**Background**

Event hosts, reception desks and research groups want a small robot that greets people at a table, talks with them and hands them a snack. The product is a white tabletop social robot: an upper body with a helmet-like head that shows a face, two arms with grippers, and a snack tray in front. It stands on a table and does not travel. About 20 are built a year.

**Goals**

- See, hear and speak to a person seated across the table, and gesture with both arms.
- Carry three sealed snack cups on the tray, pick one up and hold it out. A cup is 21 mm high, and its square lid measures 43 mm with corners rounded to 8 mm.
- Hold a payload of 50 g for as long as needed, at least 220 mm from the shoulder.
- Run a 20-minute demonstration without a cord, even with both arms held out.
- Look smooth and closed from the front.

**Constraints**

- Height: at most 420 mm.
- Body with tray, arms not counted: at most 250 mm wide and 320 mm deep.
- Mass: at most 4.5 kg, so that one person can carry it.
- It must not tip with an arm stretched out and loaded, in any direction.
- A person seated in front and a person standing behind must each be able to stop all motion at once. Face and voice stay on.
- It charges from common 12 to 19 V adapters with a 5.5 x 2.1 mm plug.
- The battery can be changed without opening the body.
- Use is indoors, on dry tables.

The designer's answer:

## What the arms must carry

The worst load is a straight, level arm with a cup. I budget 175 g for the upper arm, 95 g for the elbow link, 135 g for the forearm and 110 g for the hand, with centres 60, 105, 155 and 215 mm from the shoulder. Held by its lid, a 50 g cup sits at 254 mm.

Shoulder torque = 9.81 x (0.175 x 0.060 + 0.095 x 0.105 + 0.135 x 0.155 + 0.110 x 0.215 + 0.050 x 0.254) = 0.76 N m.

I drive every joint directly with a standard 40 x 20 mm servo and let it hold 25% of its stall torque continuously.

| Axis | Needs, N m | Holds, N m | Stall, N m |
|---|---|---|---|
| Shoulder pitch / roll | 0.76 / 0.71 | 0.85 | 3.4 |
| Upper-arm twist | 0.32 | 0.375 | 1.5 |
| Elbow | 0.25 | 0.375 | 1.5 |
| Wrist (160 g, 30 mm off axis) | 0.05 | 0.125 | 0.5 |
| Grip | 0.05 | 0.125 | 0.5 |
| Neck tilt (415 g, 30 mm off axis) | 0.12 | 0.375 | 1.5 |

Neck pan turns about an upright axis and lifts nothing, so it also gets a 1.5 N m servo.

## Reaching a tray in front of the belly

| Choice | Taken | Why the other loses |
|---|---|---|
| Joints per arm | Six, with an upper-arm twist | With five, the grasp comes no nearer to the middle than 62 mm: the shoulder's 92 mm less the hand's offset of 30 mm. The outermost cup stands at 54 mm. |
| Shoulder servo | 3.4 N m | A 1.5 N m servo in the same case holds 0.375 N m, half the need. |
| What carries the arms | A metal frame inside | If the shells carried them, opening the back for wiring would release the joints. |
| Twist support | Two bearings round the horn | A bare horn would put 2.3 N m of bending into the servo when the hand is blocked. |
| Shells | Printed nylon | Moulds for 20 to 40 shells a year of each shape, with bosses and ducts inside, are not justified. |

## A frame that stands when the shells are off

A steel base plate carries two bent uprights, braced by two board plates. A yoke 80 mm wide sits on them at 215 mm, with a pitch servo in each leg and the pan servo on its deck. The roll axes lie 184 mm apart. The helmet's crown is at 372 mm.

## Keeping bending off the gears

**Shoulder pitch and pan.** A loaded arm held out sideways bends the pitch joint by 0.565 kg x 9.81 x 0.152 m = 0.84 N m, and a blocked hand by up to 3.4 / 0.234 x 0.259 = 3.8 N m. A 6804 bearing over the horn supports the hub and shares this bending with the servo's own output bearings. The servo sets the axis, so the housing has 4.2 mm holes for M3 screws and is tightened last.

**Roll, elbow and tilt.** A 2 mm fork is screwed to the horn on one side and runs on a 3 x 8 x 4 bearing on the other.

**Twist.** If the hand is blocked, the roll servo pushes with 3.4 / 0.234 = 14.5 N. That acts 156 mm beyond the two 6705 bearings: 2.3 N m. With centres 4 mm apart, each sees about 575 N, against an estimated static rating of 840 N. If the pitch servo pushes too, the hand sees 20 N and each bearing about 800 N, so the maker's rating must be had before release. Here the bearings set the axis, and the servo's ears are tightened last.

**Wrist.** The hand hangs on the horn alone. It is light, and a second bearing would lengthen the forearm. But a blocked hand bends the horn by up to 20 N x 53 mm = 1.1 N m, and whether the servo's output bears that is still to be worked out.

## Gripping a lid by its corners

Each finger hangs on two 28 mm links, so it stays parallel. Module 1 gear sectors on 12 mm pitch radii couple the two sides. Wide open, the pads stand 55 mm apart and the curved parts behind them 65 mm. The lid measures 54 mm across its rounded corners, so the fingers close on two opposite corners.

The controller stops closing at 0.5 A, about 0.1 N m. With the links square to the stroke, that still gives 0.1 / (2 x 0.028) = 1.8 N a finger. A 50 g cup needs 0.8 N at a friction coefficient of 0.3.

## Materials and processes for twenty a year

| Pieces | Material | Process and what it asks |
|---|---|---|
| Helmet, torso, belly panel, base, arm shells, caps, forearm rings, palms | PA12 | Powder printed, sanded, painted; shells have 2.4 mm walls, and the split ones half-lap seams with 0.3 mm gaps |
| Battery bay | PA12 | Powder printed, left bare |
| Holders, forks, yoke, uprights, head carrier | Aluminium 5052-H32, 2 mm | Laser cut and bent; 2 mm inside radius, reliefs at corners |
| Board plates, battery hatch | Aluminium 5052-H32, 1.5 mm | Laser cut, flat |
| Base plate | Steel DC01, 1.5 mm | Laser cut, one bend, zinc plated |
| Bearing and twist housings | Aluminium 6061-T6 | Milled from two sides |
| Hubs | Aluminium 6061-T6 | Turned, so journal and pilot run true |
| Gripper links | Aluminium 6061-T6 | Milled, with the gear teeth |
| Tray, tray rim, collar, fingers | ABS | Milled |
| Lens bezel | ABS | Turned |
| Visor | Smoked acrylic | Formed, then routed |
| Pivot bushes | Brass C360 | Turned from hexagon bar |
| Servo board | FR4 | Etched, then populated |

Bought parts include 14 servos with horns, bearings, computer, 5-inch display, camera, speaker, microphone, battery, charger, converter, relay and switches.

## Power, stops and leads

Fourteen servos at 2.5 A draw 35 A at the peak. They run from the 7.4 V pack through a 30 A slow fuse and a 40 A relay. Both stop buttons lie in series with the relay's coil, while the computer is fed ahead of the relay and stays on. One button stands on a snout under the tray, the other leans up from the back.

The electronics take at most 5.1 A at 5 V, about 28 W through a converter at 90%. Both arms held out add 3 A x 7.4 V = 22 W. A 3.3 Ah pack holds 24.4 Wh: 29 minutes.

Except for the pitch servo's, each arm's leads pass a clip and hang in a slack loop that the arm draws on. Camera, speaker and rear button have long leads, so either torso half can stand clear while still connected.

## Order of assembly and service

1. Fit the power parts, battery bay and uprights to the base plate, then lower the base over them.
2. Add boards and yoke, wire the base, and slide on its empty cover.
3. Fit the neck joint and display, then torso front and tray.
4. Hang the bench-built arms on their roll servos.
5. Plug in the leads from behind, then close torso and helmet.
6. Insert the pack from below and close its hatch.

The rear shell opens the servo board, and the base cover opens the power parts.

## Check against the brief

The model still has the 3.4 N m shoulder servos, and it lacks the brakes, covers and lead sleeves called for below.

- **Height:** met, 372 mm with the head level and the arms lowered.
- **Body:** met, 218 mm wide and 283 mm deep over the rear button.
- **Mass:** met as drawn. The budget is 3.2 kg, but the parts with cups add up to about 3.7 kg, which leaves 0.8 kg for brakes and covers.
- **Payload and reach:** not yet met. As drawn, the arm holds 50 g at 254 mm by calculation, but the margin is thin: the shoulder draws 0.76 / 3.4 x 2.5 = 0.56 A, only 7% below the 0.6 A at which the controller backs it off. That will not carry brakes and hand covers too, so the shoulders need stronger servos before release, and the twist bearings' load must be worked out again for them. The twist servo already draws 0.53 A, so its load needs a new sum with the hand covers.
- **Tipping:** met. Sideways and 20 degrees back is worst: a loaded arm gives 0.565 kg x 148 mm = 0.08 kg m over the feet's edge, against 2.4 kg x 63 mm = 0.15 kg m from the body alone.
- **Picking cups:** to be tested. The left arm is laid out for the outer left cup; the other two need trying. The flat tray has no seats, so the camera must find a cup to about 1.5 mm, and its opening hides the outer edge of the outer lids: the opening must be widened, or the tray given seats.
- **Seeing, hearing, speaking:** equipment fitted; to be tested across a table.
- **Gestures:** met, each arm has five driven axes and a gripper, with 110 degrees of pitch and 115 of roll.
- **Running time:** to be tested. The full pack gives 29 minutes by calculation, less the charge that is left when the controller shuts down at 6.8 V.
- **Stops:** partly missed. Either button cuts all 14 drives at once, but there are no brakes, so raised arms then sink. Before release, each arm's pitch, roll, twist and elbow need brakes that spring shut when the relay opens. The joints have no room for them yet, and mass, shoulder torque, tipping and running time must be added up again with their weight and current. Whether gear friction alone holds the wrists and the neck's tilt must be tested. The front button's face lies 26.5 mm behind the tray's edge; if seated people don't find it at once in a trial, its snout must grow.
- **Charging:** met; the socket fits the 5.5 x 2.1 mm plug, and the charger takes 10 to 24 V.
- **Battery change:** met, four hatch screws.
- **Appearance:** partly missed. Head and torso have smooth painted shells, but the shoulder servos with their brackets, the grippers and some leads stand in the open. Before release, printed covers must close the shoulder brackets and the grippers down to the fingers, and flexible sleeves the leads; the covers on the hands add to the shoulder's load. Whether all covers clear the arms, head and fingers in every position is still to be checked.
- **Dry indoor use:** met; the joints have no seals.

Two motion limits remain. The arm hangs fully inward only when raised forward, because the belly is wider than the shoulders. Beyond 95 degrees of elbow bend the twist must turn inward, or the forearm ring meets the upper-arm shell.

design.py (build123d, millimetres) builds the pieces and their assembly, and ends with product, the parts list, where each made piece names the folder of its shop programs. Its other words: bodies: what moves as one, the first standing still; joins: how the copies of a body hold; joints: a tree, each at 0 in the pose drawn; loops: pins that close a linkage; couples: gears, screws, belts and cables; cables: drawn only; order: each copy with the way it comes from, and how far; show: about six seconds of the product at work; prop: only held or worked on; yearly: how many are made in a year; spec: the ratings, loads, sizes and flows of such a product; drives: what moves each axis; tools: tool points with their payload. Part 1 of 3:

FILE: design.py
"""Tabletop social robot: a helmet head with a face display, two six-servo arms and a snack tray."""

import math
from functools import cache

from build123d import *


# ---------------------------------------------------------------- stock and fasteners
SHEET, BEND_R = 2, 2  # 5052 brackets
THIN = 1.5  # 5052 plates, and the battery bay's walls
WALL, LAP, LAP_GAP, LAP_LENGTH = 2.4, 1.3, 0.3, 2.5  # printed shells and their half-lap seams
PLAY = 0.3  # round an inlaid cover
GLUE_GAP = 0.15  # round a part that is glued into a printed seat
M2_CLEAR, M25_CLEAR, M3_CLEAR = 2.2, 2.8, 3.4
M3_TAPPED, M3_CLOSE, M3_FLOATING = 3, 3.1, 4.2  # a thread, a hole that locates its screw, one that lets a piece find its place
M3_SHELL = 3.8  # between two printed halves, whose screws stand far apart
M2_SINK, M3_SINK = 4.2, 6.4
INSERT_D, INSERT_LENGTH, INSERT_HOLE, BOSS_D = 4, 6, 8, 9  # M3 heat-set insert
STANDOFF_D, STANDOFF_LENGTH = 4.2, 6  # M2.5 self-clinching standoff
CLINCH_D, CLINCH_BODY = 4.2, (6.3, 1.5)  # M3 self-clinching nut
WASHER = (7, 3.2, 0.5)  # ISO 7089 M3
CLIP_BORE, CLIP_BAND, CLIP_WIDTH, CLIP_REACH = 6, 1, 9, 8  # nylon P-clip
PRESS, SLIP = 0.01, 0.04  # interference of a pressed bearing ring; play of a pilot or a floating ring
PILOT_22, PILOT_29 = 1.7, 2.3  # for thread-forming screws

# ---------------------------------------------------------------- standard servo, 25T spline and disc horn
SERVO_LENGTH, SERVO_WIDTH, SERVO_HEIGHT = 40, 20, 36
SERVO_COVER, SERVO_BOSS, SERVO_BOSS_D, SHAFT_OFFSET = 37.5, 39, 13, 10
SERVO_SEAMS, SEAM, CASE_PITCH = (5, 24), 0.3, (34, 14)  # the three parts of its case, and their four screws
EAR_SPAN, EAR_Z, EAR_THICK = 54, 27, 2.5
EAR_PITCH, POCKET = (48, 10), (41, 20.5)
SPLINE_D, SPLINE_ROOT, SPLINE_TEETH, SPLINE_TOP = 5.9, 5.4, 25, 43
HORN_D, HORN_THICK, HORN_FACE, HORN_R, HORN_CENTRE = 20, 2.5, 44.5, 7, 6.5  # a robot servo's horn: four M2 on a 14 circle
LEAD_Z = 4
BOLT_PITCH = 10  # square of four M3 that joins the brackets

# ---------------------------------------------------------------- holder, fork, hub and bearing housing
HOLDER_LENGTH, HOLDER_WEB, HOLDER_BACK, HOLDER_TOP = 55, 15, 4.5, 31
HOLDER_TAB, RELIEF = 7, 2
IDLER_BORE, IDLER_D, IDLER_WIDTH, IDLER_FLANGE, IDLER_RING = 3, 8, 4, (9.5, 0.9), 4.8  # F693 bearing
POST_LENGTH = 4  # M3 self-clinching standoff in the holder's back, on which the idler bearing stands
FORK_WIDTH, FORK_LENGTH, FORK_SCREW = 25, 34, 25
FORK_SPAN = HORN_FACE + HOLDER_BACK + POST_LENGTH + IDLER_WIDTH - IDLER_FLANGE[1]
FORK_MIDDLE = HORN_FACE + SHEET - FORK_SPAN / 2
BEARING_BORE, BEARING_D, BEARING_WIDTH, BEARING_RING = 20, 32, 7, 23.8  # 6804 bearing
HUB_PILOT, HUB_COLLAR, HUB_JOURNAL, HUB_NOSE, HUB_LENGTH, HUB_BORE, HUB_THREAD = 1.5, 23, 13.5, 19.8, 19.5, 6, 7.5
HOUSING_R, HOUSING_LUG, HOUSING_PITCH, HOUSING_SHOULDER = 19, 4, (14, 38), 29
HOUSING_CHANNEL, HOUSING_RECESS, END_FLOAT = (22, 22.5), 17, 0.6
HUB_SHOULDER, HOUSING_HEIGHT = HUB_JOURNAL - BEARING_WIDTH, HORN_FACE - EAR_Z + HUB_JOURNAL
LEAD_IN, SMALL_LEAD_IN = 0.4, 0.3

# ---------------------------------------------------------------- the twist's housing, hub and bearings
SLIM_BORE, SLIM_D, SLIM_WIDTH, SLIM_RING = 25, 32, 4, 27.2  # 6705 bearing, two side by side
TWIST_GAP, TWIST_FLANGE = 1, (27, 1)  # under the servo; the hub's flange: across, thick
TWIST_FLOOR = HOLDER_BACK - TWIST_GAP  # of the hub, from the horn to the elbow's holder
TWIST_SKIRT = 2 * SLIM_WIDTH + TWIST_FLANGE[1] - TWIST_FLOOR
TWIST_HEIGHT, TWIST_SEAT = HOLDER_BACK + HORN_FACE - TWIST_FLANGE[1], 2 * SLIM_WIDTH + END_FLOAT
TWIST_R, TWIST_WIDTH, TWIST_END, TWIST_DECK = 18, 37, 18, 8  # its ring; its deck: width, width at the ends, thickness
PILLAR_PITCH, PILLAR_WIDTH, PILLAR_HEIGHT = (28, 30), 7, TWIST_GAP + EAR_Z + EAR_THICK
TWIST_POCKET, TWIST_POCKET_R = (42, 22, 9.5), 4.2
PILLAR_THREAD, EAR_THREAD, TAP_DRILL, TAP_RUNOUT = 7.5, 4.5, 2.5, 1.5
FORK_PLATE, TWIST_PLAY = (39, 37), 1  # the shoulder fork's back under the pillars; room between housing and shell

# ---------------------------------------------------------------- axes
SHOULDER_X, SHOULDER_Z = 92, 191
DECK_Z = 215
AXIAL = FORK_LENGTH + HOLDER_BACK + HORN_FACE  # from a fork's pivot to the link that the servo on its back turns
YOKE_X = SHOULDER_X - HOLDER_WEB - HUB_LENGTH - HORN_FACE + EAR_Z
NECK_Z = DECK_Z - EAR_Z + HORN_FACE + HUB_LENGTH
TILT_Z = NECK_Z + HOLDER_WEB
SIDES = {"left": 1, "right": -1}
POSE = {"left": dict(pitch=7, roll=49, twist=20, elbow=93, wrist=86), "right": dict(pitch=23, roll=49, twist=40, elbow=100, wrist=82)}
LIMITS = dict(pitch=(-20, 90), roll=(0, 115), twist=(-30, 115), elbow=(0, 120), wrist=(10, 170))
# Where the other joints stand for a joint to use all of its range clear of the body
ROOM = dict(pitch=dict(roll=75, elbow=30), roll=dict(pitch=90, twist=0, elbow=55), twist=dict(pitch=80, roll=80, elbow=45),
            elbow=dict(pitch=90, roll=80, twist=105), wrist=dict(pitch=50), grip=dict(pitch=50))
PAN_LIMIT, TILT_LIMIT = 45, 10

# ---------------------------------------------------------------- base and tray
FOOT_D, FOOT_HEIGHT, FEET = 12, 5, [(s * x, y) for x, y in ((13, -97), (88, -58), (42, 68)) for s in (-1, 1)]
PLATE_THICK = 1.5
FLOOR_Z = FOOT_HEIGHT + PLATE_THICK
BASE_TOP, BASE_EDGE, PLINTH = 46, 4, (1.5, 9)  # the plinth: how far it stands out, its height
BASE_NOSE, BASE_CORNER, BASE_CORNER_R = -108, (103, -64), 6
NOSE_R = (BASE_CORNER[0] ** 2 + (BASE_CORNER[1] - BASE_NOSE) ** 2) / (2 * (BASE_CORNER[1] - BASE_NOSE))
BASE_REAR, BASE_REAR_R, BASE_SPLIT = (66, 80), 20, 12
BASE_SCREWS, COVER_SCREWS = [(-52, -91), (52, -91), (-77.5, 2), (77.5, 2)], [(-56, 64), (56, 64)]
FRAME_WAY, FRAME_WAY_Y, INLET_WAY = (92, 76), -2, (30, 45)  # round the uprights, and the servo board's plug
VENT_XS, VENT_WIDTH, VENT_Z = (86.5, 91.5, 96.5), 2.8, (16, 40)
PANEL_Z, JACK_X, ROCKER_X, FUSE_X, SERVO_FUSE_X = 25, -36, -10, 15, 38  # rear panel
PANEL, PANEL_WINDOW = (100, 38), (96, 21)  # the base plate's flange: width, top; the cover's window before it
PLATE_INSET, AIR_INLET, AIR_INLET_Y = WALL + 2 * PLAY, (32, 4), 53
STOP_SNOUT = (31, 20)  # it brings the front stop button forward from the base's nose, toward the tray's edge: across, long
ROCKER_HOLE, STOP_D, JACK_D, FUSE_D, SERVO_FUSE_D = (19.4, 13.1), 16, 8, 12, 15
MIC_D, MIC_LENGTH, MIC_PORT, MIC_DEPTH, MIC_TURN = 7.5, 4, 2, 3, -15  # in its boot, in the base's nose under the tray
MIC_BORE = MIC_D - 0.4  # its seat squeezes the rubber boot
TRAY_Z, RIM_THICK, TRAY_TOP = 41, 5, 65
TRAY_NOSE, TRAY_FRONT, TRAY_FRONT_R = -171.5, (90.5, -144), 36
TRAY_BAY, TRAY_REAR, TRAY_REAR_R, TRAY_EDGE = -86, (87, -53), 18, 1.5
TRAY_WALL, TRAY_SKIN, TRAY_BOSS_R, TRAY_CORNER_R = 3, 2, 6, 4.5
TRAY_SCREWS = [(-25, -91), (25, -91), (-75, -75), (75, -75)]  # through base and rim
RIM_SCREWS, RIM_SINK, RIM_HOLLOW = [(-50, -156), (50, -156)], 2.5, 3.5
CUPS, CUP_FOOT, CUP_MOUTH, CUP_HEIGHT = [(-45, -130, -3), (0, -137, -2), (54, -131, 0)], 26, 34, 21
CUP_FLUTE, CUP_RIM, LID, LID_NOTCH = (4, 1), 0.7, (43, 43, 0.3, 8), (14, 1.2)  # flutes and notches: radius, depth

# ---------------------------------------------------------------- frame and electrics
FRAME_HALF, YOKE_FOOT, DECK_TAIL = 24, 140, (32, 41)
UPRIGHT_TOP, UPRIGHT_FLANGE, UPRIGHT_FLANGE_Z, UPRIGHT_FOOT = 152, 16, (14, 136), 16
UPRIGHT_WINDOW, UPRIGHT_WINDOW_ZS = 24, (36, 76, 116)
LAP_SCREW_Z, LAP_SCREW_PITCH, FOOT_SCREW_X = 146, 26, 51
BOARD_PLATE, BOARD_PLATE_Z, BOARD_WINDOW = (84, 86), 95, (44, 36)
BOARD_PLATE_SCREWS = [(x, y) for x in (-31.5, 31.5) for y in (-22, 33)]
BOARD, BOARD_THICK, BOARD_PITCH, BOARD_Y = (85, 56), 1.6, (58, 49), -9  # Raspberry Pi hole pattern
SERVO_BOARD, BOARD_CORNER, BOARD_HOLE = (95, 56), 3, 2.7
MODULE, MODULE_PITCH, MODULE_Y, CHARGER_Y = (41, 20), 34, 32, 8
RELAY, RELAY_BLADE, RELAY_TAB, RELAY_AT = (25, 28, 28), (11, 6.3, 0.8), (13, 16, 1.5, 5.2), (-59, 42)  # can; blades; tab and its hole; its screw
BATTERY, BATTERY_Y, BATTERY_PLAY = (106, 35, 22), -52, (2, 1)  # room at each end and side, for the pack's tolerance
PAD, BAY_PAD, PAD_X = (24, 30, 4), (6, 16, 2), 36  # foam, as squeezed: under the pack, and round it
FINGER_ROOM, BAY_CORNER, BAY_RIB, BAY_EAR, BAY_SCREW = 19, 6, 8, (12, 2), 28
BAY_HEIGHT = PAD[2] + BATTERY[2]
PLUG, PLUG_AT, PLUG_PITCH, PLUG_PLAY = (8, 24, 16), (65, 32), 7.2, 0.5  # XT60 pair, from the pack's middle
PLUG_WAY, LEAD_SLOT = 58, 5  # from the pack's middle to the end of the plug's pocket; the slots for its leads
HATCH_LAP, HATCH_PITCH, HATCH_EAR = 2.5, (78, 52), 10
GROUND_SCREW, GROUND_LUG = (20, 30), (12, 5.5, 0.8, 3.2)  # M3 ring terminal: length, eye, thickness, barrel

# ---------------------------------------------------------------- torso
TORSO_PROFILE = [(68, 42), (92, 62), (104.5, 81), (109, 104), (102, 140), (85, 180), (62, 224)]  # half width, height
TORSO_FORM = dict(front=0.78, back=0.8, middle=-5, fullness=2.2)
TORSO_TOP, TORSO_TOP_R = 218, 7
CHEST_FOOT, CHEST_LEAN = (-84, 120), 34
SCOOP_CENTRE, SCOOP_R = (178, 213), 119
ARMHOLE, ARMHOLE_Z, ARMHOLE_R = (52, 66), 180, 14
COLLAR_OUTER, COLLAR_INNER = (115, 68, 45), (116, 89, 46)  # width, lowest point along the chest, radius
COLLAR_END, COLLAR_LIP = 113, (1.5, 4)
NECK_OPENING = (53, 43)
TORSO_SCREWS, LUG_SCREWS = [(s * x, z) for x, z in ((84, 76), (95, 105), (70, 141)) for s in (-1, 1)], [(-59, 57), (59, 57)]
LUG, SCREW_SEAT = (10, 4), 7
POD_AT, POD_LEAN, POD_R, POD_DEPTH, POD_EDGE = (93, 145), 45, (16, 22), 50, 2  # on the back, for the second stop button
BELLY_PANEL = [(43, 124.5), (35, 112), (26, 96), (18, 83), (10, 74.5), (0, 72)]
LEDGE = 2.5
LENS_Z, LENS_MOUTH, BEZEL_D, BEZEL_BORE, BEZEL_Y, BEZEL_LENGTH = 110, 18, 14, 8.5, -85, 3
GRILLE_TOP, GRILLE_PITCH, GRILLE_ROWS, GRILLE_D = 95, (5, 4.5), (8, 7, 6, 5), 2
CAMERA, CAMERA_PITCH, CAMERA_Y = (34, 20), 28, -74
SPEAKER, SPEAKER_PITCH, SPEAKER_Y, SPEAKER_Z = (40, 20), 50, -74, 88
DUCT, DUCT_MOUTH = (44, 22), (35, 15)  # leads the speaker's front to the grille

# ---------------------------------------------------------------- head
HELMET_PROFILE = [(65, 230), (87, 233.5), (99, 256), (94, 290), (80, 325), (52.5, 361), (3, 372)]  # half width, height
HELMET_FORM = dict(front=0.71, back=0.97, middle=-8.5, fullness=2.8, dome=(290, 135), ends=((1, 0.05), (-1, 0.01)), rows=32)
HELMET_SPLIT, HELMET_NECK = 16, 84
NAPE_Y, NAPE_RISE = 20, 7  # the underside rises behind, so that the head can look up
HELMET_SCREWS = [(-84, 254), (84, 254), (-52, 342), (52, 342)]
VISOR = [(0, 347.5), (30, 344), (60, 329), (76, 312), (86, 292), (90, 271), (88, 261), (80, 257), (45, 253), (0, 251.5)]
VISOR_DEPTH, VISOR_THICK = -30, 1.2
DISPLAY, DISPLAY_PITCH, DISPLAY_Z = (121, 76), (112, 66), 295
CARRIER_Y, CARRIER_GAP, CARRIER_TONGUE, CARRIER_EAR = -28, 80, (30, 3), (170, 36)
CARRIER_PITCH, CARRIER_Z = (160, 24), 281

# ---------------------------------------------------------------- arm shells
SHELL_PROFILE = [(26, -84), (36.5, -69), (42, -52), (41, -34), (33.5, -13)]  # half depth, along the arm
SHELL_FORM = dict(front=1.03, back=0.9, middle=-4, fullness=2.1, rows=10)
SHELL_OUTLINE = [(8, -17.5), (-15, -17.5), (-45, -63), (-45, -81), (50, -81), (50, -36), (35, -29.5)]
SHELL_SCOOP = 2.5  # the hollow sweep of its top rim
SHELL_RELIEF, SHELL_RELIEF_R = (-36, 36, -38), 23  # in the rear rim, which passes the chest with the arm straight ahead
SHELL_FLAT, CAP, CAP_Z, CAP_CROWN = 35, (23.5, 27), -55, 7.5
CAP_LEDGE, CAP_BARB, CAP_LIFT = 3, 0.8, 0.2
CAP_SPRING = (10, 3.6, 0.9, 6)  # depth, span, thickness and width of its two U springs
SHELL_SEAT, HEAD_ROOM = 2.5, 3  # under the shell screws' heads, over the elbow's
RING_BORE, RING_FACE, RING_R, RING_CUFF = 30, 36, 47.5, 37
RING_LIP, RING_LIP_R = (3.5, 2), 1.2  # the raised lip round its mouth: width of its crown, height
RING_MOUTH, RING_NOSE, RING_LENGTH, RING_OFFSET = 81, 26, 50, 9
RING_EAR, RING_EAR_R = [(-13, -31), (-6, 3), (9, 3), (17, -31)], 7
RING_RIB, RING_RIB_X, RING_RIB_LAP = 3, 21, 4  # its stop ribs: thickness, place of the outer two, lap on fork and holder

# ---------------------------------------------------------------- gripper
GEAR_MODULE, GEAR_TEETH, BACKLASH = 1, 24, 0.2
GEAR_X = GEAR_MODULE * GEAR_TEETH / 2
LINK_LENGTH, LINK_WIDTH, LINK_THICK, LINK_EYE, LINK_FILLET = 28, 6, 4, 4, 2.5
NOSE_PIVOT, NOSE = (5, 17), [(24, 10), (13, 22.5)]
JAW_ANGLE, JAW_OPEN, JAW_SHUT = 11, 0, 88
PALM_TOP, PALM_BOTTOM, PALM_WALL, PALM_BACK, WRIST_DROP = -35, -43.8, 4.5, 15, 12
BUSH_D, BUSH_LENGTH, BUSH_HEAD, PIVOT_BORE = 4.95, 4.4, (7, 2), 5  # the head is a hexagon
PALM_PILOT, PALM_WEB = 13.1, -41  # the bore that centres the servo's boss, and where it ends
HORN_SEAT, IDLER_SEAT = 2.2, 3  # under the screw heads
FINGER_THICK, FINGER_STEP, FINGER_PAD, FINGER_TIP = 13.3, 22.5, -12.5, 51
FINGER_BACK = [(-3, 24), (-1.5, 33), (-7.5, 43)]
FINGER_BOW = [(FINGER_PAD, 43), (-7.5, 33), (-11.5, 23)]
TOOTH_R, TOOTH_DEPTH, TOOTH_PITCH = 1.6, 0.8, 3.2

FAR = 400
UP = (Align.CENTER, Align.CENTER, Align.MIN)
DOWN = (Align.CENTER, Align.CENTER, Align.MAX)


def grid(pitch_x, pitch_y, x=0, y=0):
    return [(x + i * pitch_x / 2, y + j * pitch_y / 2) for i in (-1, 1) for j in (-1, 1)]


def polar(r, angle):
    return (r * math.cos(math.radians(angle)), r * math.sin(math.radians(angle)))


HORN_HOLES = [polar(HORN_R, 90 * k) for k in range(4)]
BOLT_HOLES = grid(BOLT_PITCH, BOLT_PITCH)
EAR_HOLES = grid(*EAR_PITCH, SHAFT_OFFSET)


def facing(y):
    """The upright plane at y, seen from the front: it extrudes toward the front."""
    return Plane.XZ.offset(-y)


def mirrored(points):
    return [(-x, y) for x, y in reversed(points) if x]


def egg(profile, wall, front, back, middle, fullness, dome=(0, math.inf), ends=None, rows=14, at=Plane.XY):
    """A smooth body lofted through level sections; profile gives their half width and height, front and back their depth
    as a share of it, fullness their shape (2 is an ellipse), dome the height at which the front bulges most and how far it
    takes to fall away. With a wall it is the room inside."""
    side = Edge.make_spline([Vector(*p) for p in profile], ends and [Vector(*t).normalized() for t in ends], scale=False)
    sections = []
    for k in range(rows + 1):
        point, slope = side @ (k / rows), side % (k / rows)
        inset, height = wall * slope.Y, point.Y + wall * slope.X
        outline = []
        for angle in range(90, 450, 10):
            x, y = polar(1, angle)
            r = (abs(x) ** fullness + abs(y) ** fullness) ** (-1 / fullness)
            depth = point.X * (back if y > 0 else front * (1 - ((point.Y - dome[0]) / dome[1]) ** 2))
            outline.append(at.from_local_coords((r * x * (point.X - inset), middle + r * y * (depth - inset), height)))
        sections.append(Wire([Edge.make_spline(outline, periodic=True, parameters=list(range(len(outline) + 1)))]))
    return Solid.make_loft(sections)


def bent(points, thick=SHEET):
    """The section of a sheet bent at right angles, to a radius of one thickness; the points lie along the middle of its thickness."""
    corners = [Vector(*p) for p in points]
    ways = [(b - a).normalized() for a, b in zip(corners, corners[1:])]
    lefts = [Vector(-way.Y, way.X) * thick / 2 for way in ways]
    shifts = [lefts[0], *(a + b for a, b in zip(lefts, lefts[1:])), lefts[-1]]
    with BuildSketch() as section:
        Polygon(*[c - s for c, s in zip(corners, shifts)], *[c + s for c, s in zip(corners, shifts)][::-1])
        for corner, shift, before, after in zip(corners[1:], shifts[1:], ways, ways[1:]):
            inward = shift * before.cross(after).Z
            fillet(vertices().sort_by_distance(corner + inward)[0], thick)
            fillet(vertices().sort_by_distance(corner - inward)[0], 2 * thick)
    return section.sketch


def slab(y0, y1):
    """All that lies between two upright planes."""
    return Solid.make_box(2 * FAR, y1 - y0, 2 * FAR, Plane((-FAR, y0, -FAR / 2)))


# ================================================================ brackets and joint parts
HOLDER_SHAFTS = [(-SHAFT_OFFSET, 0), (SHAFT_OFFSET, 0)]
IDLER_SEAT_D, JOURNAL_D, HORN_PILOT, BEARING_SEAT = IDLER_D - PRESS, BEARING_BORE + PRESS, HORN_D + SLIP, BEARING_D + SLIP


def make_holder():
    """Takes a servo either way round: x along the servo, z along its shaft from the servo's bottom, the web at -y."""
    web, side = -HOLDER_WEB + SHEET / 2, SERVO_WIDTH / 2
    back, tab = -HOLDER_BACK + SHEET / 2, EAR_Z - SHEET / 2
    low, high = -HOLDER_BACK + SHEET + BEND_R, EAR_Z - SHEET - BEND_R
    tongue = HOLDER_LENGTH - 2 * (HOLDER_TAB + RELIEF)
    with BuildPart() as holder:
        with BuildSketch(facing(-HOLDER_WEB + SHEET)):
            with Locations((0, low + RELIEF / 2)):
                Rectangle(HOLDER_LENGTH, high - low - RELIEF, align=UP[1:])
            with Locations((0, low)):
                Rectangle(tongue, HOLDER_TOP - low, align=UP[1:])
            corners = vertices().group_by(Axis.Y)
            fillet([*corners[-1], *[v for v in corners[1] if abs(v.X) > tongue / 2 + 1]], 3)
            with Locations([(x, FORK_MIDDLE + y) for x, y in BOLT_HOLES]):
                Circle(M3_CLEAR / 2, mode=Mode.SUBTRACT)
            with Locations([(x, FORK_MIDDLE) for x, _ in HOLDER_SHAFTS]):
                Circle(HORN_CENTRE / 2, mode=Mode.SUBTRACT)
                with Locations(HORN_HOLES):
                    Circle(M2_CLEAR / 2, mode=Mode.SUBTRACT)
        extrude(amount=SHEET)
        with BuildSketch(Plane.YZ):
            add(bent([(web, low + RELIEF / 2), (web, back), (side, back)]))
        extrude(amount=tongue / 2, both=True)
        with BuildSketch(*[Plane.YZ.offset(s * (HOLDER_LENGTH - HOLDER_TAB) / 2) for s in (-1, 1)]):
            add(bent([(web, high - RELIEF), (web, tab), (side, tab)]))
        extrude(amount=HOLDER_TAB / 2, both=True)
        fillet(holder.edges().filter_by(Axis.Z).group_by(Axis.Y)[-1], 2)
        with Locations(Plane.XY.offset(EAR_Z)), Locations(grid(*EAR_PITCH)):
            Hole(M3_TAPPED / 2, SHEET)
        with Locations(Plane.XY.offset(back)), Locations(BOLT_HOLES + HOLDER_SHAFTS):
            Hole(CLINCH_D / 2, SHEET)
    return holder.part


def make_fork():
    """The pivot is the z axis, the back lies toward +x."""
    leg, back = (FORK_SPAN - SHEET) / 2, FORK_LENGTH - SHEET / 2
    with BuildPart() as fork:
        with BuildSketch(Plane.XZ):
            add(bent([(0, leg), (back, leg), (back, -leg), (0, -leg)]))
        extrude(amount=FORK_WIDTH / 2, both=True)
        with Locations((0, 0, -leg), (0, 0, leg)):
            Cylinder(FORK_WIDTH / 2, SHEET)
        with Locations(Plane.XY.offset(FORK_SPAN / 2), Plane.YX.offset(FORK_SPAN / 2)):
            CounterSinkHole(IDLER_SEAT_D / 2, IDLER_SEAT_D / 2 + SMALL_LEAD_IN, 2 * SHEET, 90)
        with Locations(HORN_HOLES):
            Hole(M2_CLEAR / 2)
        with Locations((FORK_SCREW, 0)):
            Hole(CLINCH_D / 2)  # for the shell's nuts
        with Locations(Plane.YZ.offset(back)), Locations(BOLT_HOLES):
            Hole(M3_CLEAR / 2, SHEET)
    return fork.part


PILLAR_SCREWS = grid(*PILLAR_PITCH, SHAFT_OFFSET)
FORK_PLATE_SCREWS = grid(PILLAR_PITCH[1], PILLAR_PITCH[0])


def make_shoulder_fork():
    """The fork, with its back widened to take the twist housing's four pillars."""
    back = Plane.YZ.offset(FORK_LENGTH - SHEET)
    with BuildPart() as fork:
        add(make_fork())
        with BuildSketch(back):
            RectangleRounded(*FORK_PLATE, 3)
        extrude(amount=SHEET)
        with Locations(back), Locations(FORK_PLATE_SCREWS):
            Hole(M3_CLEAR / 2, 2 * SHEET)
    return fork.part


def twist_outline():
    end, post = HOLDER_LENGTH / 2, (PILLAR_PITCH[0] + PILLAR_WIDTH) / 2
    side = [(end, TWIST_END / 2), (post, TWIST_WIDTH / 2), (-post, TWIST_WIDTH / 2), (-end, TWIST_END / 2)]
    with BuildSketch() as outline:
        with Locations((SHAFT_OFFSET, 0)):
            Polygon(*side, *[(-x, -y) for x, y in side])
    return outline.sketch


def twist_ring():
    with BuildSketch() as ring:
        Circle(TWIST_R)
        add(twist_outline(), mode=Mode.INTERSECT)
    return ring.sketch


def twist_pocket():
    with BuildSketch() as pocket:
        with Locations((SHAFT_OFFSET, 0)):
            RectangleRounded(*TWIST_POCKET[:2], TWIST_POCKET_R)
    return pocket.sketch


SLIM_JOURNAL, SLIM_SEAT = SLIM_BORE + PRESS, SLIM_D + SLIP


def make_twist_housing():
    """Stands on the shoulder fork on four pillars, and holds two bearings round the horn: the lower arm's bending goes past the servo,
    which hangs under the deck by its ears and gives only torque. The twist axis is z, and the servo runs toward +x."""
    with BuildPart() as housing:
        extrude(twist_outline(), PILLAR_HEIGHT + TWIST_DECK, dir=(0, 0, 1))
        extrude(twist_ring(), TWIST_HEIGHT, dir=(0, 0, 1))
        with Locations((SHAFT_OFFSET, 0)):
            Box(FAR, TWIST_POCKET[1], PILLAR_HEIGHT, align=UP, mode=Mode.SUBTRACT)
            with GridLocations(PILLAR_PITCH[0], 0, 3, 1):
                Box(PILLAR_PITCH[0] - PILLAR_WIDTH, FAR, PILLAR_HEIGHT, align=UP, mode=Mode.SUBTRACT)
        extrude(twist_pocket(), PILLAR_HEIGHT + TWIST_POCKET[2], dir=(0, 0, 1), mode=Mode.SUBTRACT)
        with Locations((0, 0, TWIST_HEIGHT)):
            Hole(SLIM_SEAT / 2, TWIST_SEAT)
            Cone(SLIM_SEAT / 2, SLIM_SEAT / 2 + LEAD_IN, LEAD_IN, align=DOWN, mode=Mode.SUBTRACT)
        for z, spots, thread in ((0, PILLAR_SCREWS, PILLAR_THREAD), (PILLAR_HEIGHT, EAR_HOLES, EAR_THREAD)):
            with Locations((0, 0, z)), Locations(spots):
                Cylinder(M3_TAPPED / 2, thread, align=UP, mode=Mode.SUBTRACT)
                Cylinder(TAP_DRILL / 2, thread + TAP_RUNOUT, align=UP, mode=Mode.SUBTRACT)
    return housing.part


def make_twist_hub():
    """A cup over the horn, whose face is z = 0; both bearings are pressed on up to its flange, on which the elbow's holder lies."""
    pilot, journal, flange, shoulder = HORN_PILOT / 2, SLIM_JOURNAL / 2, TWIST_FLANGE[0] / 2, TWIST_FLOOR - TWIST_FLANGE[1]
    with BuildPart() as hub:
        with BuildSketch(Plane.XZ):
            Polygon((HUB_BORE / 2, 0), (pilot, 0), (pilot, LEAD_IN - TWIST_SKIRT), (pilot + LEAD_IN, -TWIST_SKIRT), (journal - LEAD_IN, -TWIST_SKIRT), (journal, LEAD_IN - TWIST_SKIRT),
                    (journal, shoulder), (flange, shoulder), (flange, TWIST_FLOOR), (HUB_BORE / 2, TWIST_FLOOR))
        revolve()
        with Locations(HORN_HOLES):
            Hole(M2_CLEAR / 2)
    return hub.part


def make_hub():
    """Its skirt centres it on the horn, whose face is z = 0; the bearing is pressed over its nose, up to the collar."""
    pilot, collar, journal, nose = HORN_PILOT / 2, HUB_COLLAR / 2, JOURNAL_D / 2, HUB_NOSE / 2
    with BuildPart() as hub:
        with BuildSketch(Plane.XZ):
            Polygon((HUB_BORE / 2, 0), (pilot, 0), (pilot, LEAD_IN - HUB_PILOT), (pilot + LEAD_IN, -HUB_PILOT), (collar, -HUB_PILOT), (collar, HUB_SHOULDER),
                    (journal, HUB_SHOULDER), (journal, HUB_JOURNAL), (nose, HUB_JOURNAL + LEAD_IN), (nose, HUB_LENGTH - SMALL_LEAD_IN), (nose - SMALL_LEAD_IN, HUB_LENGTH), (HUB_BORE / 2, HUB_LENGTH))
        revolve()
        with Locations(Plane.XY.offset(HUB_LENGTH)):
            with Locations(HORN_HOLES):
                CounterBoreHole(M2_CLEAR / 2, M2_SINK / 2, HUB_LENGTH - HUB_JOURNAL)
            with Locations(BOLT_HOLES):
                Hole(M3_TAPPED / 2, HUB_THREAD)
                Hole(2.5 / 2, HUB_THREAD + 2)
    return hub.part


def housing_outline():
    with BuildSketch() as outline:
        Circle(HOUSING_R)
        for side in (-1, 1):
            x, y = HOUSING_PITCH[0] / 2, side * HOUSING_PITCH[1] / 2
            lean = math.degrees(math.atan2(abs(y), x) - math.acos((HOUSING_R - HOUSING_LUG) / math.hypot(x, y)))
            ring, lug = polar(HOUSING_R, side * lean), polar(HOUSING_LUG, side * lean)
            with BuildLine():
                Polyline((-x - lug[0], y + lug[1]), (-ring[0], ring[1]), ring, (x + lug[0], y + lug[1]))
                RadiusArc((x + lug[0], y + lug[1]), (x, y + side * HOUSING_LUG), -side * HOUSING_LUG)
                Line((x, y + side * HOUSING_LUG), (-x, y + side * HOUSING_LUG))
                RadiusArc((-x, y + side * HOUSING_LUG), (-x - lug[0], y + lug[1]), -side * HOUSING_LUG)
            make_face()
    return outline.sketch


def make_bearing_housing():
    """Bridges a servo and holds the hub's bearing over its horn. Its wide screw holes let it follow the servo's axis, its deep seat the horn's height."""
    with BuildPart() as housing:
        extrude(housing_outline(), HOUSING_HEIGHT, dir=(0, 0, 1))
        Box(FAR, *HOUSING_CHANNEL, align=UP, mode=Mode.SUBTRACT)
        with Locations((0, 0, HOUSING_HEIGHT)):
            Hole(HOUSING_SHOULDER / 2, HOUSING_RECESS)
            Hole(BEARING_SEAT / 2, BEARING_WIDTH + END_FLOAT)
            Cone(BEARING_SEAT / 2, BEARING_SEAT / 2 + LEAD_IN, LEAD_IN, align=DOWN, mode=Mode.SUBTRACT)
            with Locations(grid(*HOUSING_PITCH)):
                Hole(M3_FLOATING / 2)
    return housing.part


# ================================================================ frame
YOKE_SEATS = [*[Plane((s * YOKE_X, 0, SHOULDER_Z - DECK_Z), x_dir=(0, 0, -1), z_dir=(s, 0, 0)) for s in SIDES.values()],
              Plane((0, 0, 0), x_dir=(0, 1, 0), z_dir=(0, 0, 1))]


def make_yoke():
    """Carries the pan servo on its deck and a pitch servo in each leg; the deck's top is at z = 0."""
    x, foot = YOKE_X - SHEET / 2, YOKE_FOOT - DECK_Z
    with BuildPart() as yoke:
        with BuildSketch(Plane.XZ):
            add(bent([(-x, foot), (-x, -SHEET / 2), (x, -SHEET / 2), (x, foot)]))
        extrude(amount=FRAME_HALF, both=True)
        Box(*DECK_TAIL, SHEET, align=(Align.CENTER, Align.MIN, Align.MAX))
        fillet(yoke.edges().filter_by(Axis.Z).group_by(Axis.Y)[-1] + yoke.edges().filter_by(Axis.X).group_by(Axis.Z)[0], 3)
        with BuildSketch(*YOKE_SEATS):
            with Locations((SHAFT_OFFSET, 0)):
                Rectangle(*POCKET)
            with Locations(EAR_HOLES):
                Circle(M3_TAPPED / 2)
            with Locations(grid(*HOUSING_PITCH)):
                Circle(CLINCH_D / 2)
        extrude(amount=-SHEET, mode=Mode.SUBTRACT)
        with Locations(Plane.YZ), Locations([(s * LAP_SCREW_PITCH / 2, LAP_SCREW_Z - DECK_Z) for s in (-1, 1)]):
            Hole(CLINCH_D / 2)
    return yoke.part


FLANGE_NUTS = [(x - YOKE_X, BOARD_PLATE_Z + y - FLOOR_Z) for x, y in BOARD_PLATE_SCREWS if x > 0]


def make_upright():
    """A channel with a foot; the web's inner face is at x = 0, the foot's sole at z = 0."""
    web, flange, flat = SHEET / 2, FRAME_HALF - SHEET / 2, FRAME_HALF - SHEET - BEND_R - RELIEF / 2
    low, high = (z - FLOOR_Z for z in UPRIGHT_FLANGE_Z)
    with BuildPart() as upright:
        with BuildSketch(Plane.XZ):
            add(bent([(web, UPRIGHT_TOP - FLOOR_Z), (web, SHEET / 2), (UPRIGHT_FOOT, SHEET / 2)]))
        extrude(amount=flat, both=True)
        fillet(upright.edges().filter_by(Axis.X).group_by(Axis.Z)[-1] + upright.edges().filter_by(Axis.Z).group_by(Axis.X)[-1], 3)
        with BuildSketch(Plane.XY.offset(low)):
            add(bent([(SHEET - UPRIGHT_FLANGE, -flange), (web, -flange), (web, flange), (SHEET - UPRIGHT_FLANGE, flange)]))
        extrude(amount=high - low)
        fillet(upright.edges().filter_by(Axis.Y).group_by(Axis.X)[0], 3)
        with Locations(Plane.YZ):
            with Locations([(0, z - FLOOR_Z) for z in UPRIGHT_WINDOW_ZS]):
                Hole(UPRIGHT_WINDOW / 2)
            with Locations([(s * LAP_SCREW_PITCH / 2, LAP_SCREW_Z - FLOOR_Z) for s in (-1, 1)]):
                Hole(M3_CLEAR / 2)
        with Locations([(FOOT_SCREW_X - YOKE_X, s * LAP_SCREW_PITCH / 2) for s in (-1, 1)]):
            Hole(M3_CLEAR / 2)
        with Locations(Plane.XZ), Locations(FLANGE_NUTS):
            Hole(CLINCH_D / 2)
    return upright.part


BOARD_HOLES = grid(*BOARD_PITCH, 0, BOARD_Y)
MODULE_HOLES = [(s * MODULE_PITCH / 2, MODULE_Y) for s in (-1, 1)]
FOOT_SCREWS = grid(2 * FOOT_SCREW_X, LAP_SCREW_PITCH)
CHARGER_SCREWS = [(x, CHARGER_Y) for x, _ in MODULE_HOLES]
BAY_SCREWS = [(0, BATTERY_Y + s * BAY_SCREW) for s in (-1, 1)]
HATCH_SCREWS = grid(*HATCH_PITCH, 0, BATTERY_Y)


def make_board_plate():
    """Braces the uprights, and carries a board and a small module."""
    with BuildPart() as plate:
        with BuildSketch():
            RectangleRounded(*BOARD_PLATE, 4)
            with Locations((0, BOARD_Y)):
                RectangleRounded(*BOARD_WINDOW, 6, mode=Mode.SUBTRACT)
            with Locations(BOARD_PLATE_SCREWS):
                Circle(M3_CLEAR / 2, mode=Mode.SUBTRACT)
            with Locations(*BOARD_HOLES, *MODULE_HOLES):
                Circle(STANDOFF_D / 2, mode=Mode.SUBTRACT)
        extrude(amount=THIN)
    return plate.part


def bay_outline(grow=0, plug=True):
    """The room of the pack, with a finger's room at each end, and the pocket of its plug; the pack's middle is the origin."""
    with BuildSketch() as outline:
        RectangleRounded(BATTERY[0] + 2 * (FINGER_ROOM + grow), BATTERY[1] + 2 * (BATTERY_PLAY[1] + grow), BAY_CORNER + grow)
        if plug:
            with Locations((PLUG_AT[0], 0)):
                RectangleRounded(PLUG[0] + 2 * (PLUG_PLAY + grow), PLUG_WAY + grow, 1 + grow, align=UP[1:])
    return outline.sketch


PANEL_Y = BASE_REAR[1] - PLATE_INSET
REAR_PANEL = Plane((0, PANEL_Y, PANEL_Z), x_dir=(1, 0, 0), z_dir=(0, 1, 0))


def make_base_plate():
    """Its rear edge is bent up as the panel for switch, fuses and socket, so that no lead hangs on the base's cover."""
    root, middle = PANEL_Y - 3 * PLATE_THICK, PLATE_THICK / 2
    with BuildPart() as plate:
        with BuildSketch():
            add(base_outline(PLATE_INSET))
            with Locations((0, root)):
                RectangleRounded(PANEL[0] + 2 * RELIEF, FAR, RELIEF / 2 - 0.1, align=UP[1:], mode=Mode.SUBTRACT)
            with Locations(BASE_SCREWS + COVER_SCREWS):
                Circle(M3_CLEAR / 2, mode=Mode.SUBTRACT)
            with Locations(TRAY_SCREWS):
                Circle(8 / 2, mode=Mode.SUBTRACT)  # for the driver
            with Locations(CHARGER_SCREWS):
                Circle(STANDOFF_D / 2, mode=Mode.SUBTRACT)
            with Locations(*FOOT_SCREWS, *BAY_SCREWS, *HATCH_SCREWS, GROUND_SCREW, RELAY_AT):
                Circle(CLINCH_D / 2, mode=Mode.SUBTRACT)
            with Locations((0, BATTERY_Y)):
                add(bay_outline(THIN + PLAY), mode=Mode.SUBTRACT)
            for y, count in ((AIR_INLET_Y, 9), (CHARGER_Y, 3)):
                with Locations((0, y)), GridLocations(2 * AIR_INLET[1], 0, count, 1):
                    SlotOverall(*AIR_INLET, rotation=90, mode=Mode.SUBTRACT)
        extrude(amount=PLATE_THICK)
        with BuildSketch(Plane.YZ):
            add(bent([(root, middle), (PANEL_Y - middle, middle), (PANEL_Y - middle, PANEL[1] - FOOT_HEIGHT)], PLATE_THICK))
        extrude(amount=PANEL[0] / 2, both=True)
        fillet(plate.edges().filter_by(Axis.Y).group_by(Axis.Z)[-1], 3)
        with BuildSketch(REAR_PANEL.shift_origin((0, PANEL_Y, PANEL_Z - FOOT_HEIGHT))):
            with Locations((ROCKER_X, 0)):
                Rectangle(*ROCKER_HOLE)
            for x, d in ((JACK_X, JACK_D), (FUSE_X, FUSE_D), (SERVO_FUSE_X, SERVO_FUSE_D)):
                with Locations((x, 0)):
                    Circle((d + PLAY) / 2)
        extrude(amount=-PLATE_THICK, mode=Mode.SUBTRACT)
    return plate.part


def make_battery_hatch():
    """Closes the battery's bay from below, and presses the pack up against its roof."""
    with BuildPart() as hatch:
        with BuildSketch():
            add(bay_outline(THIN + PLAY + HATCH_LAP))
            with GridLocations(HATCH_PITCH[0], 0, 2, 1):
                RectangleRounded(HATCH_EAR, HATCH_PITCH[1] + HATCH_EAR, 3)
            with Locations(grid(*HATCH_PITCH)):
                Circle(M3_CLEAR / 2, mode=Mode.SUBTRACT)
        extrude(amount=-THIN)
    return hatch.part


def make_battery_bay():
    """A tub, open below, that lines the base plate's window: the pack and its leads touch no steel."""
    end, side = BATTERY[0] / 2 + BATTERY_PLAY[0], BATTERY[1] / 2 + BATTERY_PLAY[1]
    pocket, stop = PLUG[2] + PLUG_PLAY, PLUG[1] / 2 + PLUG_PLAY + THIN / 2
    with BuildPart() as bay:
        extrude(bay_outline(THIN, plug=False), BAY_HEIGHT + THIN)
        extrude(bay_outline(THIN), pocket + THIN)
        with BuildSketch(Plane.XY.offset(PLATE_THICK)):
            SlotCenterToCenter(2 * BAY_SCREW, BAY_EAR[0], rotation=90)
            with Locations((0, -BAY_SCREW), (0, BAY_SCREW)):
                Circle(M3_CLEAR / 2, mode=Mode.SUBTRACT)
        extrude(amount=BAY_EAR[1])
        extrude(bay_outline(plug=False), BAY_HEIGHT, mode=Mode.SUBTRACT)
        extrude(bay_outline(), pocket, mode=Mode.SUBTRACT)
        with BuildSketch(*[facing(s * (side - BAY_RIB / 2)) for s in (-1, 1)]):  # ribs at the pack's corners, with a lead-in
            Polygon((end + 1, 0), (end + WALL, 0), (end + WALL, BAY_HEIGHT), (end, BAY_HEIGHT), (end, PAD[2]))
            mirror(about=Plane.YZ)
        extrude(amount=BAY_RIB / 2, both=True)
        with Locations([(PLUG_AT[0], PLUG_AT[1] + s * stop) for s in (-1, 1)]):  # forks that keep the plug, and let its leads drop out
            Box(PLUG[0] + 2 * PLUG_PLAY, THIN, pocket, align=UP)
            Box(LEAD_SLOT, THIN, pocket, align=UP, mode=Mode.SUBTRACT)
        with BuildSketch(facing(PLUG_WAY)), Locations((PLUG_AT[0], PLATE_THICK + PLUG_PLAY)):
            RectangleRounded(LEAD_SLOT, pocket - PLATE_THICK - 2 * PLUG_PLAY, 2, align=UP[1:])
        extrude(amount=-THIN, mode=Mode.SUBTRACT)
    return bay.part


CARRIER_SEAT = TILT_Z + FORK_LENGTH - DISPLAY_Z
CARRIER_PIVOT = -SHAFT_OFFSET - CARRIER_Y


def make_head_carrier():
    """Holds the display and the helmet on the neck fork; its front face is at y = 0, the display's middle at z = 0."""
    root = CARRIER_SEAT + SHEET + BEND_R + RELIEF
    with BuildPart() as carrier:
        with BuildSketch(facing(SHEET)):
            Rectangle(DISPLAY[0], DISPLAY[1])
            with Locations((0, CARRIER_Z - DISPLAY_Z)):
                Rectangle(*CARRIER_EAR)
            with Locations((0, root)):
                Rectangle(CARRIER_GAP, DISPLAY[1], align=DOWN[1:], mode=Mode.SUBTRACT)
            fillet(vertices(), 2)
            with Locations(grid(*DISPLAY_PITCH)):
                Circle(M25_CLEAR / 2, mode=Mode.SUBTRACT)
            with Locations(grid(*CARRIER_PITCH, 0, CARRIER_Z - DISPLAY_Z)):
                Circle(M3_CLEAR / 2, mode=Mode.SUBTRACT)
            with Locations((0, (root + DISPLAY[1] / 2) / 2 + 2)):
                SlotOverall(CARRIER_GAP, 12, mode=Mode.SUBTRACT)  # for the display's plugs
        extrude(amount=SHEET)
        with BuildSketch(Plane.YZ):
            add(bent([(SHEET / 2, root), (SHEET / 2, CARRIER_SEAT + SHEET / 2), (CARRIER_TONGUE[1] - CARRIER_Y, CARRIER_SEAT + SHEET / 2)]))
        extrude(amount=CARRIER_TONGUE[0] / 2, both=True)
        fillet(carrier.edges().filter_by(Axis.Z).group_by(Axis.Y)[-1], 3)
        with Locations((0, CARRIER_PIVOT, CARRIER_SEAT)), Locations(BOLT_HOLES):
            Hole(CLINCH_D / 2, SHEET)
    return carrier.part


# ================================================================ base and tray
def base_outline(inset=0):
    (x, y), (rear_x, rear_y) = BASE_CORNER, BASE_REAR
    with BuildSketch() as outline:
        with BuildLine():
            ThreePointArc((-x, y), (0, BASE_NOSE), (x, y))
            Polyline((x, y), (rear_x, rear_y), (-rear_x, rear_y), (-x, y))
        make_face()
        fillet(vertices().group_by(Axis.Y)[-1], BASE_REAR_R)
        fillet(vertices().group_by(Axis.Y)[0], BASE_CORNER_R)
        if inset:
            offset(amount=-inset)
    return outline.sketch


def tray_outline(inset=0):
    (x, y), (rear_x, rear_y) = TRAY_FRONT, TRAY_REAR
    with BuildSketch() as outline:
        with BuildLine():
            ThreePointArc((-x, y), (0, TRAY_NOSE), (x, y))
            Line((x, y), (rear_x, rear_y))
            ThreePointArc((rear_x, rear_y), (0, TRAY_BAY), (-rear_x, rear_y))
            Line((-rear_x, rear_y), (-x, y))
        make_face()
        fillet(vertices().group_by(Axis.Y)[-1], TRAY_REAR_R)
        fillet(vertices().group_by(Axis.Y)[0], TRAY_FRONT_R)
        if inset:
            offset(amount=-inset)
    return outline.sketch


def on_nose(turn):
    """The plane that touches the base's nose so many degrees from its middle, at the height of the panel parts."""
    out = Vector(*polar(1, turn - 90))
    return Plane(Vector(0, BASE_NOSE + NOSE_R, PANEL_Z) + out * NOSE_R, x_dir=polar(1, turn), z_dir=out)


STOP_SEAT, MIC_SEAT = on_nose(0).offset(STOP_SNOUT[1]), on_nose(MIC_TURN).offset(-MIC_DEPTH)


def frame_way():
    with BuildSketch() as way:
        with Locations((0, FRAME_WAY_Y)):
            RectangleRounded(*FRAME_WAY, 6)
        RectangleRounded(*INLET_WAY, 6, align=UP[1:])
    return way.sketch


def base_body(wall):
    with BuildPart() as body:
        extrude(Pos(Z=FOOT_HEIGHT) * base_outline(wall), BASE_TOP - wall - FOOT_HEIGHT, dir=(0, 0, 1))
        fillet(body.edges().group_by(Axis.Z)[-1], BASE_EDGE - wall)
    return body.part


@cache
def base_shell():
    bosses = [(x, y, FLOOR_Z) for x, y in BASE_SCREWS + COVER_SCREWS]
    with BuildPart() as room:
        add(base_body(WALL))
        extrude(Pos(Z=TRAY_Z - WALL) * tray_outline(-PLAY - WALL), FAR, dir=(0, 0, 1), mode=Mode.SUBTRACT)
        with Locations(bosses):
            Cylinder(BOSS_D / 2, FAR, align=UP, mode=Mode.SUBTRACT)
    with BuildPart() as shell:
        extrude(Pos(Z=FOOT_HEIGHT) * base_outline(-PLINTH[0]), PLINTH[1], dir=(0, 0, 1))
        chamfer(shell.edges().group_by(Axis.Z)[-1], PLINTH[0] - PLAY)
        add(base_body(0))
        extrude(Pos(Z=TRAY_Z) * tray_outline(-PLAY), FAR, dir=(0, 0, 1), mode=Mode.SUBTRACT)  # the tray's seat
        add(room.part, mode=Mode.SUBTRACT)
        extrude(Pos(Z=BASE_TOP) * frame_way(), 2 * WALL, dir=(0, 0, -1), mode=Mode.SUBTRACT)
        with Locations(bosses):
            Cylinder(INSERT_D / 2, INSERT_HOLE, align=UP, mode=Mode.SUBTRACT)
    return shell.part

def make_base():
    with BuildPart() as base:
        add(base_shell() & slab(-FAR, BASE_SPLIT + LAP_LENGTH))
        add(slab(BASE_SPLIT, FAR) - base_body(LAP), mode=Mode.SUBTRACT)
        with BuildSketch(facing(LUG[1])), Locations(LUG_SCREWS):
            Circle(LUG[0] / 2)
            Rectangle(LUG[0], LUG_SCREWS[0][1] - BASE_TOP, align=DOWN[1:])
            Circle(M3_CLEAR / 2, mode=Mode.SUBTRACT)
        extrude(amount=LUG[1])
        with Locations([(x, y, TRAY_Z) for x, y in TRAY_SCREWS]):
            Hole(M3_CLEAR / 2, 2 * WALL)
        with BuildSketch(facing(BASE_CORNER[1] - 1)), Locations([(s * x, sum(VENT_Z) / 2) for x in VENT_XS for s in (-1, 1)]):
            SlotOverall(VENT_Z[1] - VENT_Z[0], VENT_WIDTH, rotation=90)
        extrude(amount=20, mode=Mode.SUBTRACT)
        with Locations(STOP_SEAT):
            Cylinder(STOP_SNOUT[0] / 2, STOP_SNOUT[1] + WALL, align=DOWN)
            Hole(STOP_D / 2 + PLAY, 2 * WALL)
        with Locations(STOP_SEAT.offset(-WALL)):
            Cylinder(STOP_SNOUT[0] / 2 - WALL, STOP_SNOUT[1] + WALL, align=DOWN, mode=Mode.SUBTRACT)
        with Locations(MIC_SEAT):  # the microphone's seat and port
            Cylinder(MIC_D / 2 + THIN, 1, align=UP)
            Cylinder(MIC_D / 2 + THIN, MIC_LENGTH, align=DOWN)
            Cylinder(MIC_BORE / 2, MIC_LENGTH, align=DOWN, mode=Mode.SUBTRACT)
            Hole(MIC_PORT / 2, 2 * WALL)
        with Locations(MIC_SEAT.offset(-MIC_LENGTH)):
            Cone(MIC_BORE / 2 + LEAD_IN, MIC_BORE / 2, LEAD_IN, align=UP, mode=Mode.SUBTRACT)
    return base.part


def make_base_cover():
    """The base's rear half. It carries nothing: it slides off backward from under the torso, over the rear panel's parts, and lays the power parts open."""
    with BuildPart() as cover:
        add(base_shell() & slab(BASE_SPLIT, FAR))
        add(slab(-FAR, BASE_SPLIT + LAP_LENGTH + LAP_GAP) & base_body(LAP - LAP_GAP), mode=Mode.SUBTRACT)
        with BuildSketch(REAR_PANEL):
            RectangleRounded(*PANEL_WINDOW, 4)
        extrude(amount=2 * PLATE_INSET, mode=Mode.SUBTRACT)
    return cover.part


def tray_pocket():
    """The hollow under the tray; the screws' bosses grow out of its wall."""
    with BuildSketch() as pocket:
        add(tray_outline(TRAY_WALL))
        with Locations(*TRAY_SCREWS, *RIM_SCREWS):
            Circle(TRAY_BOSS_R, mode=Mode.SUBTRACT)
        offset(amount=-TRAY_CORNER_R)
        offset(amount=TRAY_CORNER_R)  # rounds the corners for the cutter
    return pocket.sketch


TRAY_HEIGHT = TRAY_TOP - TRAY_Z - RIM_THICK


def make_tray():
    with BuildPart() as tray:
        extrude(tray_outline(), TRAY_HEIGHT, dir=(0, 0, 1))
        fillet(tray.edges().group_by(Axis.Z)[-1], TRAY_EDGE)
        extrude(tray_pocket(), TRAY_HEIGHT - TRAY_SKIN, dir=(0, 0, 1), mode=Mode.SUBTRACT)
        with Locations(*TRAY_SCREWS, *RIM_SCREWS):
            Cylinder(INSERT_D / 2, INSERT_HOLE, align=UP, mode=Mode.SUBTRACT)
    return tray.part


def make_tray_rim():
    """The tray's floor, whose edge shows as its lower rim."""
    with BuildPart() as rim:
        extrude(tray_outline(), RIM_THICK, dir=(0, 0, 1))
        fillet(rim.edges().group_by(Axis.Z)[0], TRAY_EDGE)
        extrude(tray_pocket(), RIM_HOLLOW, dir=(0, 0, 1), mode=Mode.SUBTRACT)
        with Locations(*TRAY_SCREWS, *RIM_SCREWS):
            Hole(M3_CLEAR / 2)
        with Locations(RIM_SCREWS):
            Cylinder(M3_SINK / 2, RIM_SINK, align=UP, mode=Mode.SUBTRACT)
    return rim.part


# ================================================================ torso
CHEST = Plane((0, *CHEST_FOOT), x_dir=(1, 0, 0), z_dir=(0, *polar(1, 180 - CHEST_LEAN)))


@cache
def torso_body(wall):
    """A pear with a flat chest and a scoop under each arm."""
    (y, z), lean = CHEST_FOOT, math.tan(math.radians(CHEST_LEAN))
    y += wall / math.cos(math.radians(CHEST_LEAN))
    bottom, top = BASE_TOP + wall, TORSO_TOP - wall
    with BuildPart() as body:
        with BuildSketch(Plane.YZ):
            Polygon((y + lean * (bottom - z), bottom), (FAR / 2, bottom), (FAR / 2, top), (y + lean * (top - z), top))
            fillet(vertices().group_by(Axis.Y)[-1].sort_by(Axis.X)[0], TORSO_TOP_R - wall)
        extrude(amount=FAR / 2, both=True)
        with Locations(Plane.XZ), Locations([(s * SCOOP_CENTRE[0], SCOOP_CENTRE[1]) for s in (-1, 1)]):
            Hole(SCOOP_R + wall, FAR)
        add(egg(TORSO_PROFILE, wall, **TORSO_FORM), mode=Mode.INTERSECT)
    return body.part


def neckline(width, low, radius, grow=0, end=COLLAR_END):
    with BuildSketch() as line:
        with Locations((0, low - grow)):
            RectangleRounded(width + 2 * grow, FAR, radius + grow, align=UP[1:])
        Rectangle(FAR, 2 * end, mode=Mode.INTERSECT)
    return line.sketch


def belly_outline(grow=0):
    points = BELLY_PANEL + mirrored(BELLY_PANEL)
    with BuildSketch() as outline:
        with BuildLine():
            Spline(*points)
            Line(points[-1], points[0])
        make_face()
        if grow:
            offset(amount=grow)
    return outline.sketch


def belly_prism(grow=0):
    return extrude(facing(CAMERA_Y) * belly_outline(grow), 30, dir=(0, -1, 0), mode=Mode.PRIVATE)


@cache
def torso_shell():
    with BuildPart() as shell:
        add(torso_body(0))
        add(torso_body(WALL), mode=Mode.SUBTRACT)
        with BuildSketch(Plane.YZ):
            with Locations((0, ARMHOLE_Z)):
                RectangleRounded(*ARMHOLE, ARMHOLE_R)
            with Locations(CHEST_FOOT):
                Rectangle(2 * (WALL + PLAY), FAR, rotation=-CHEST_LEAN, mode=Mode.SUBTRACT)  # the chest keeps its wall
        extrude(amount=FAR, both=True, mode=Mode.SUBTRACT)
        with BuildSketch(Plane.XY.offset(TORSO_TOP - 2 * WALL)):
            Ellipse(*NECK_OPENING)
        extrude(amount=3 * WALL, mode=Mode.SUBTRACT)
        with BuildSketch(Plane.XY.offset(BASE_TOP)):
            add(frame_way())
            with Locations((0, LUG[1] / 2)):
                Rectangle(2 * LUG_SCREWS[1][0] + LUG[0] + 2 * PLAY, LUG[1] + 2 * PLAY)
        extrude(amount=2 * WALL, mode=Mode.SUBTRACT)
    return shell.part


def bosses(spots, y, way, inside):
    """Screw bosses from the plane at y to the wall."""
    with BuildPart() as posts:
        with BuildSketch(facing(y)), Locations(spots):
            Circle(BOSS_D / 2)
        extrude(amount=-way * FAR / 4)
        add(inside, mode=Mode.INTERSECT)
    return posts.part


def speaker_duct():
    """From the speaker's gasket to the belly's wall; across the window it is glued to the belly panel's back."""
    with BuildPart() as duct:
        with BuildSketch(facing(SPEAKER_Y)), Locations((0, SPEAKER_Z)):
            RectangleRounded(*DUCT, 3)
            SlotOverall(*DUCT_MOUTH, mode=Mode.SUBTRACT)
        extrude(amount=FAR / 10)
        with BuildSketch(facing(SPEAKER_Y - THIN)), Locations((0, SPEAKER_Z)):
            RectangleRounded(DUCT[0] - 2 * THIN, DUCT[1] - 2 * THIN, THIN)
        extrude(amount=FAR / 10, mode=Mode.SUBTRACT)
        add(torso_body(WALL - LAP_GAP), mode=Mode.INTERSECT)
        add(belly_prism(-LEDGE - PLAY / 2) - torso_body(WALL + GLUE_GAP), mode=Mode.SUBTRACT)
    return duct.part


def make_torso_front():
    rebate = torso_body(LAP)
    speaker = [(s * SPEAKER_PITCH / 2, SPEAKER_Z) for s in (-1, 1)]
    with BuildPart() as front:
        add(torso_shell() & slab(-FAR, LAP_LENGTH))
        add(slab(0, FAR) - rebate, mode=Mode.SUBTRACT)
        add(bosses(TORSO_SCREWS + LUG_SCREWS, 0, -1, torso_body(WALL - LAP_GAP)))
        add(bosses(speaker, SPEAKER_Y, -1, torso_body(WALL - LAP_GAP)))
        add(belly_prism(PLAY) - rebate, mode=Mode.SUBTRACT)
        add(belly_prism(-LEDGE), mode=Mode.SUBTRACT)
        add(speaker_duct())
        extrude(CHEST * neckline(*COLLAR_OUTER, PLAY, COLLAR_END + PLAY), LAP, dir=-CHEST.z_dir, mode=Mode.SUBTRACT)
        extrude(CHEST * neckline(*COLLAR_INNER, COLLAR_LIP[0] + PLAY, COLLAR_END + 10), 2 * WALL, dir=-CHEST.z_dir, mode=Mode.SUBTRACT)
        with Locations((0, 0, TORSO_TOP)):
            Box(2 * NECK_OPENING[0], FAR, 4 * WALL, align=(Align.CENTER, Align.MAX, Align.CENTER), mode=Mode.SUBTRACT)
        with Locations(facing(0)), Locations(TORSO_SCREWS + LUG_SCREWS):
            Hole(INSERT_D / 2, INSERT_HOLE)
        with Locations(facing(SPEAKER_Y)), Locations(speaker):
            Hole(PILOT_22 / 2, 5.5)
    return front.part


POD_SEAT = Plane((0, *POD_AT), x_dir=(1, 0, 0), z_dir=(0, *polar(1, POD_LEAN)))


def pod_body(wall):
    """It leans upward: the button shows from above, past the helmet, and a blow on it presses the robot onto its feet."""
    with BuildPart() as pod:
        with Locations(POD_SEAT.offset(-wall)):
            Cone(POD_R[1] - wall, POD_R[0] - wall, POD_DEPTH, align=DOWN)
        if not wall:
            fillet(pod.edges().filter_by(GeomType.CIRCLE).sort_by(SortBy.RADIUS)[0], POD_EDGE)
    return pod.part


def make_torso_rear():
    with BuildPart() as rear:
        add(torso_shell() & slab(0, FAR))
        add(pod_body(0) - torso_body(WALL - LAP_GAP))
        add(pod_body(WALL), mode=Mode.SUBTRACT)
        with Locations(POD_SEAT):
            Hole(STOP_D / 2 + PLAY, 2 * WALL)
        add(slab(-FAR, LAP_LENGTH + LAP_GAP) & torso_body(LAP - LAP_GAP), mode=Mode.SUBTRACT)
        add(bosses(TORSO_SCREWS, 0, 1, torso_body(WALL - LAP_GAP)))
        with Locations(facing(SCREW_SEAT)), Locations(TORSO_SCREWS):
            Hole(M3_SHELL / 2, SCREW_SEAT)
            Cylinder(M3_SINK / 2, FAR, align=DOWN, mode=Mode.SUBTRACT)
    return rear.part


def make_collar():
    """Lies in the chest's face, z = 0, and wraps the neckline's edge."""
    with BuildPart() as collar:
        with BuildSketch():
            add(neckline(*COLLAR_OUTER))
        extrude(amount=-LAP)
        with BuildSketch():
            add(neckline(*COLLAR_INNER, COLLAR_LIP[0]))
        extrude(amount=-COLLAR_LIP[1])
        with BuildSketch():
            add(neckline(*COLLAR_INNER, end=FAR / 2))
        extrude(amount=-COLLAR_LIP[1], mode=Mode.SUBTRACT)
    return collar.part


CAMERA_SCREWS = [(s * CAMERA_PITCH / 2, LENS_Z) for s in (-1, 1)]
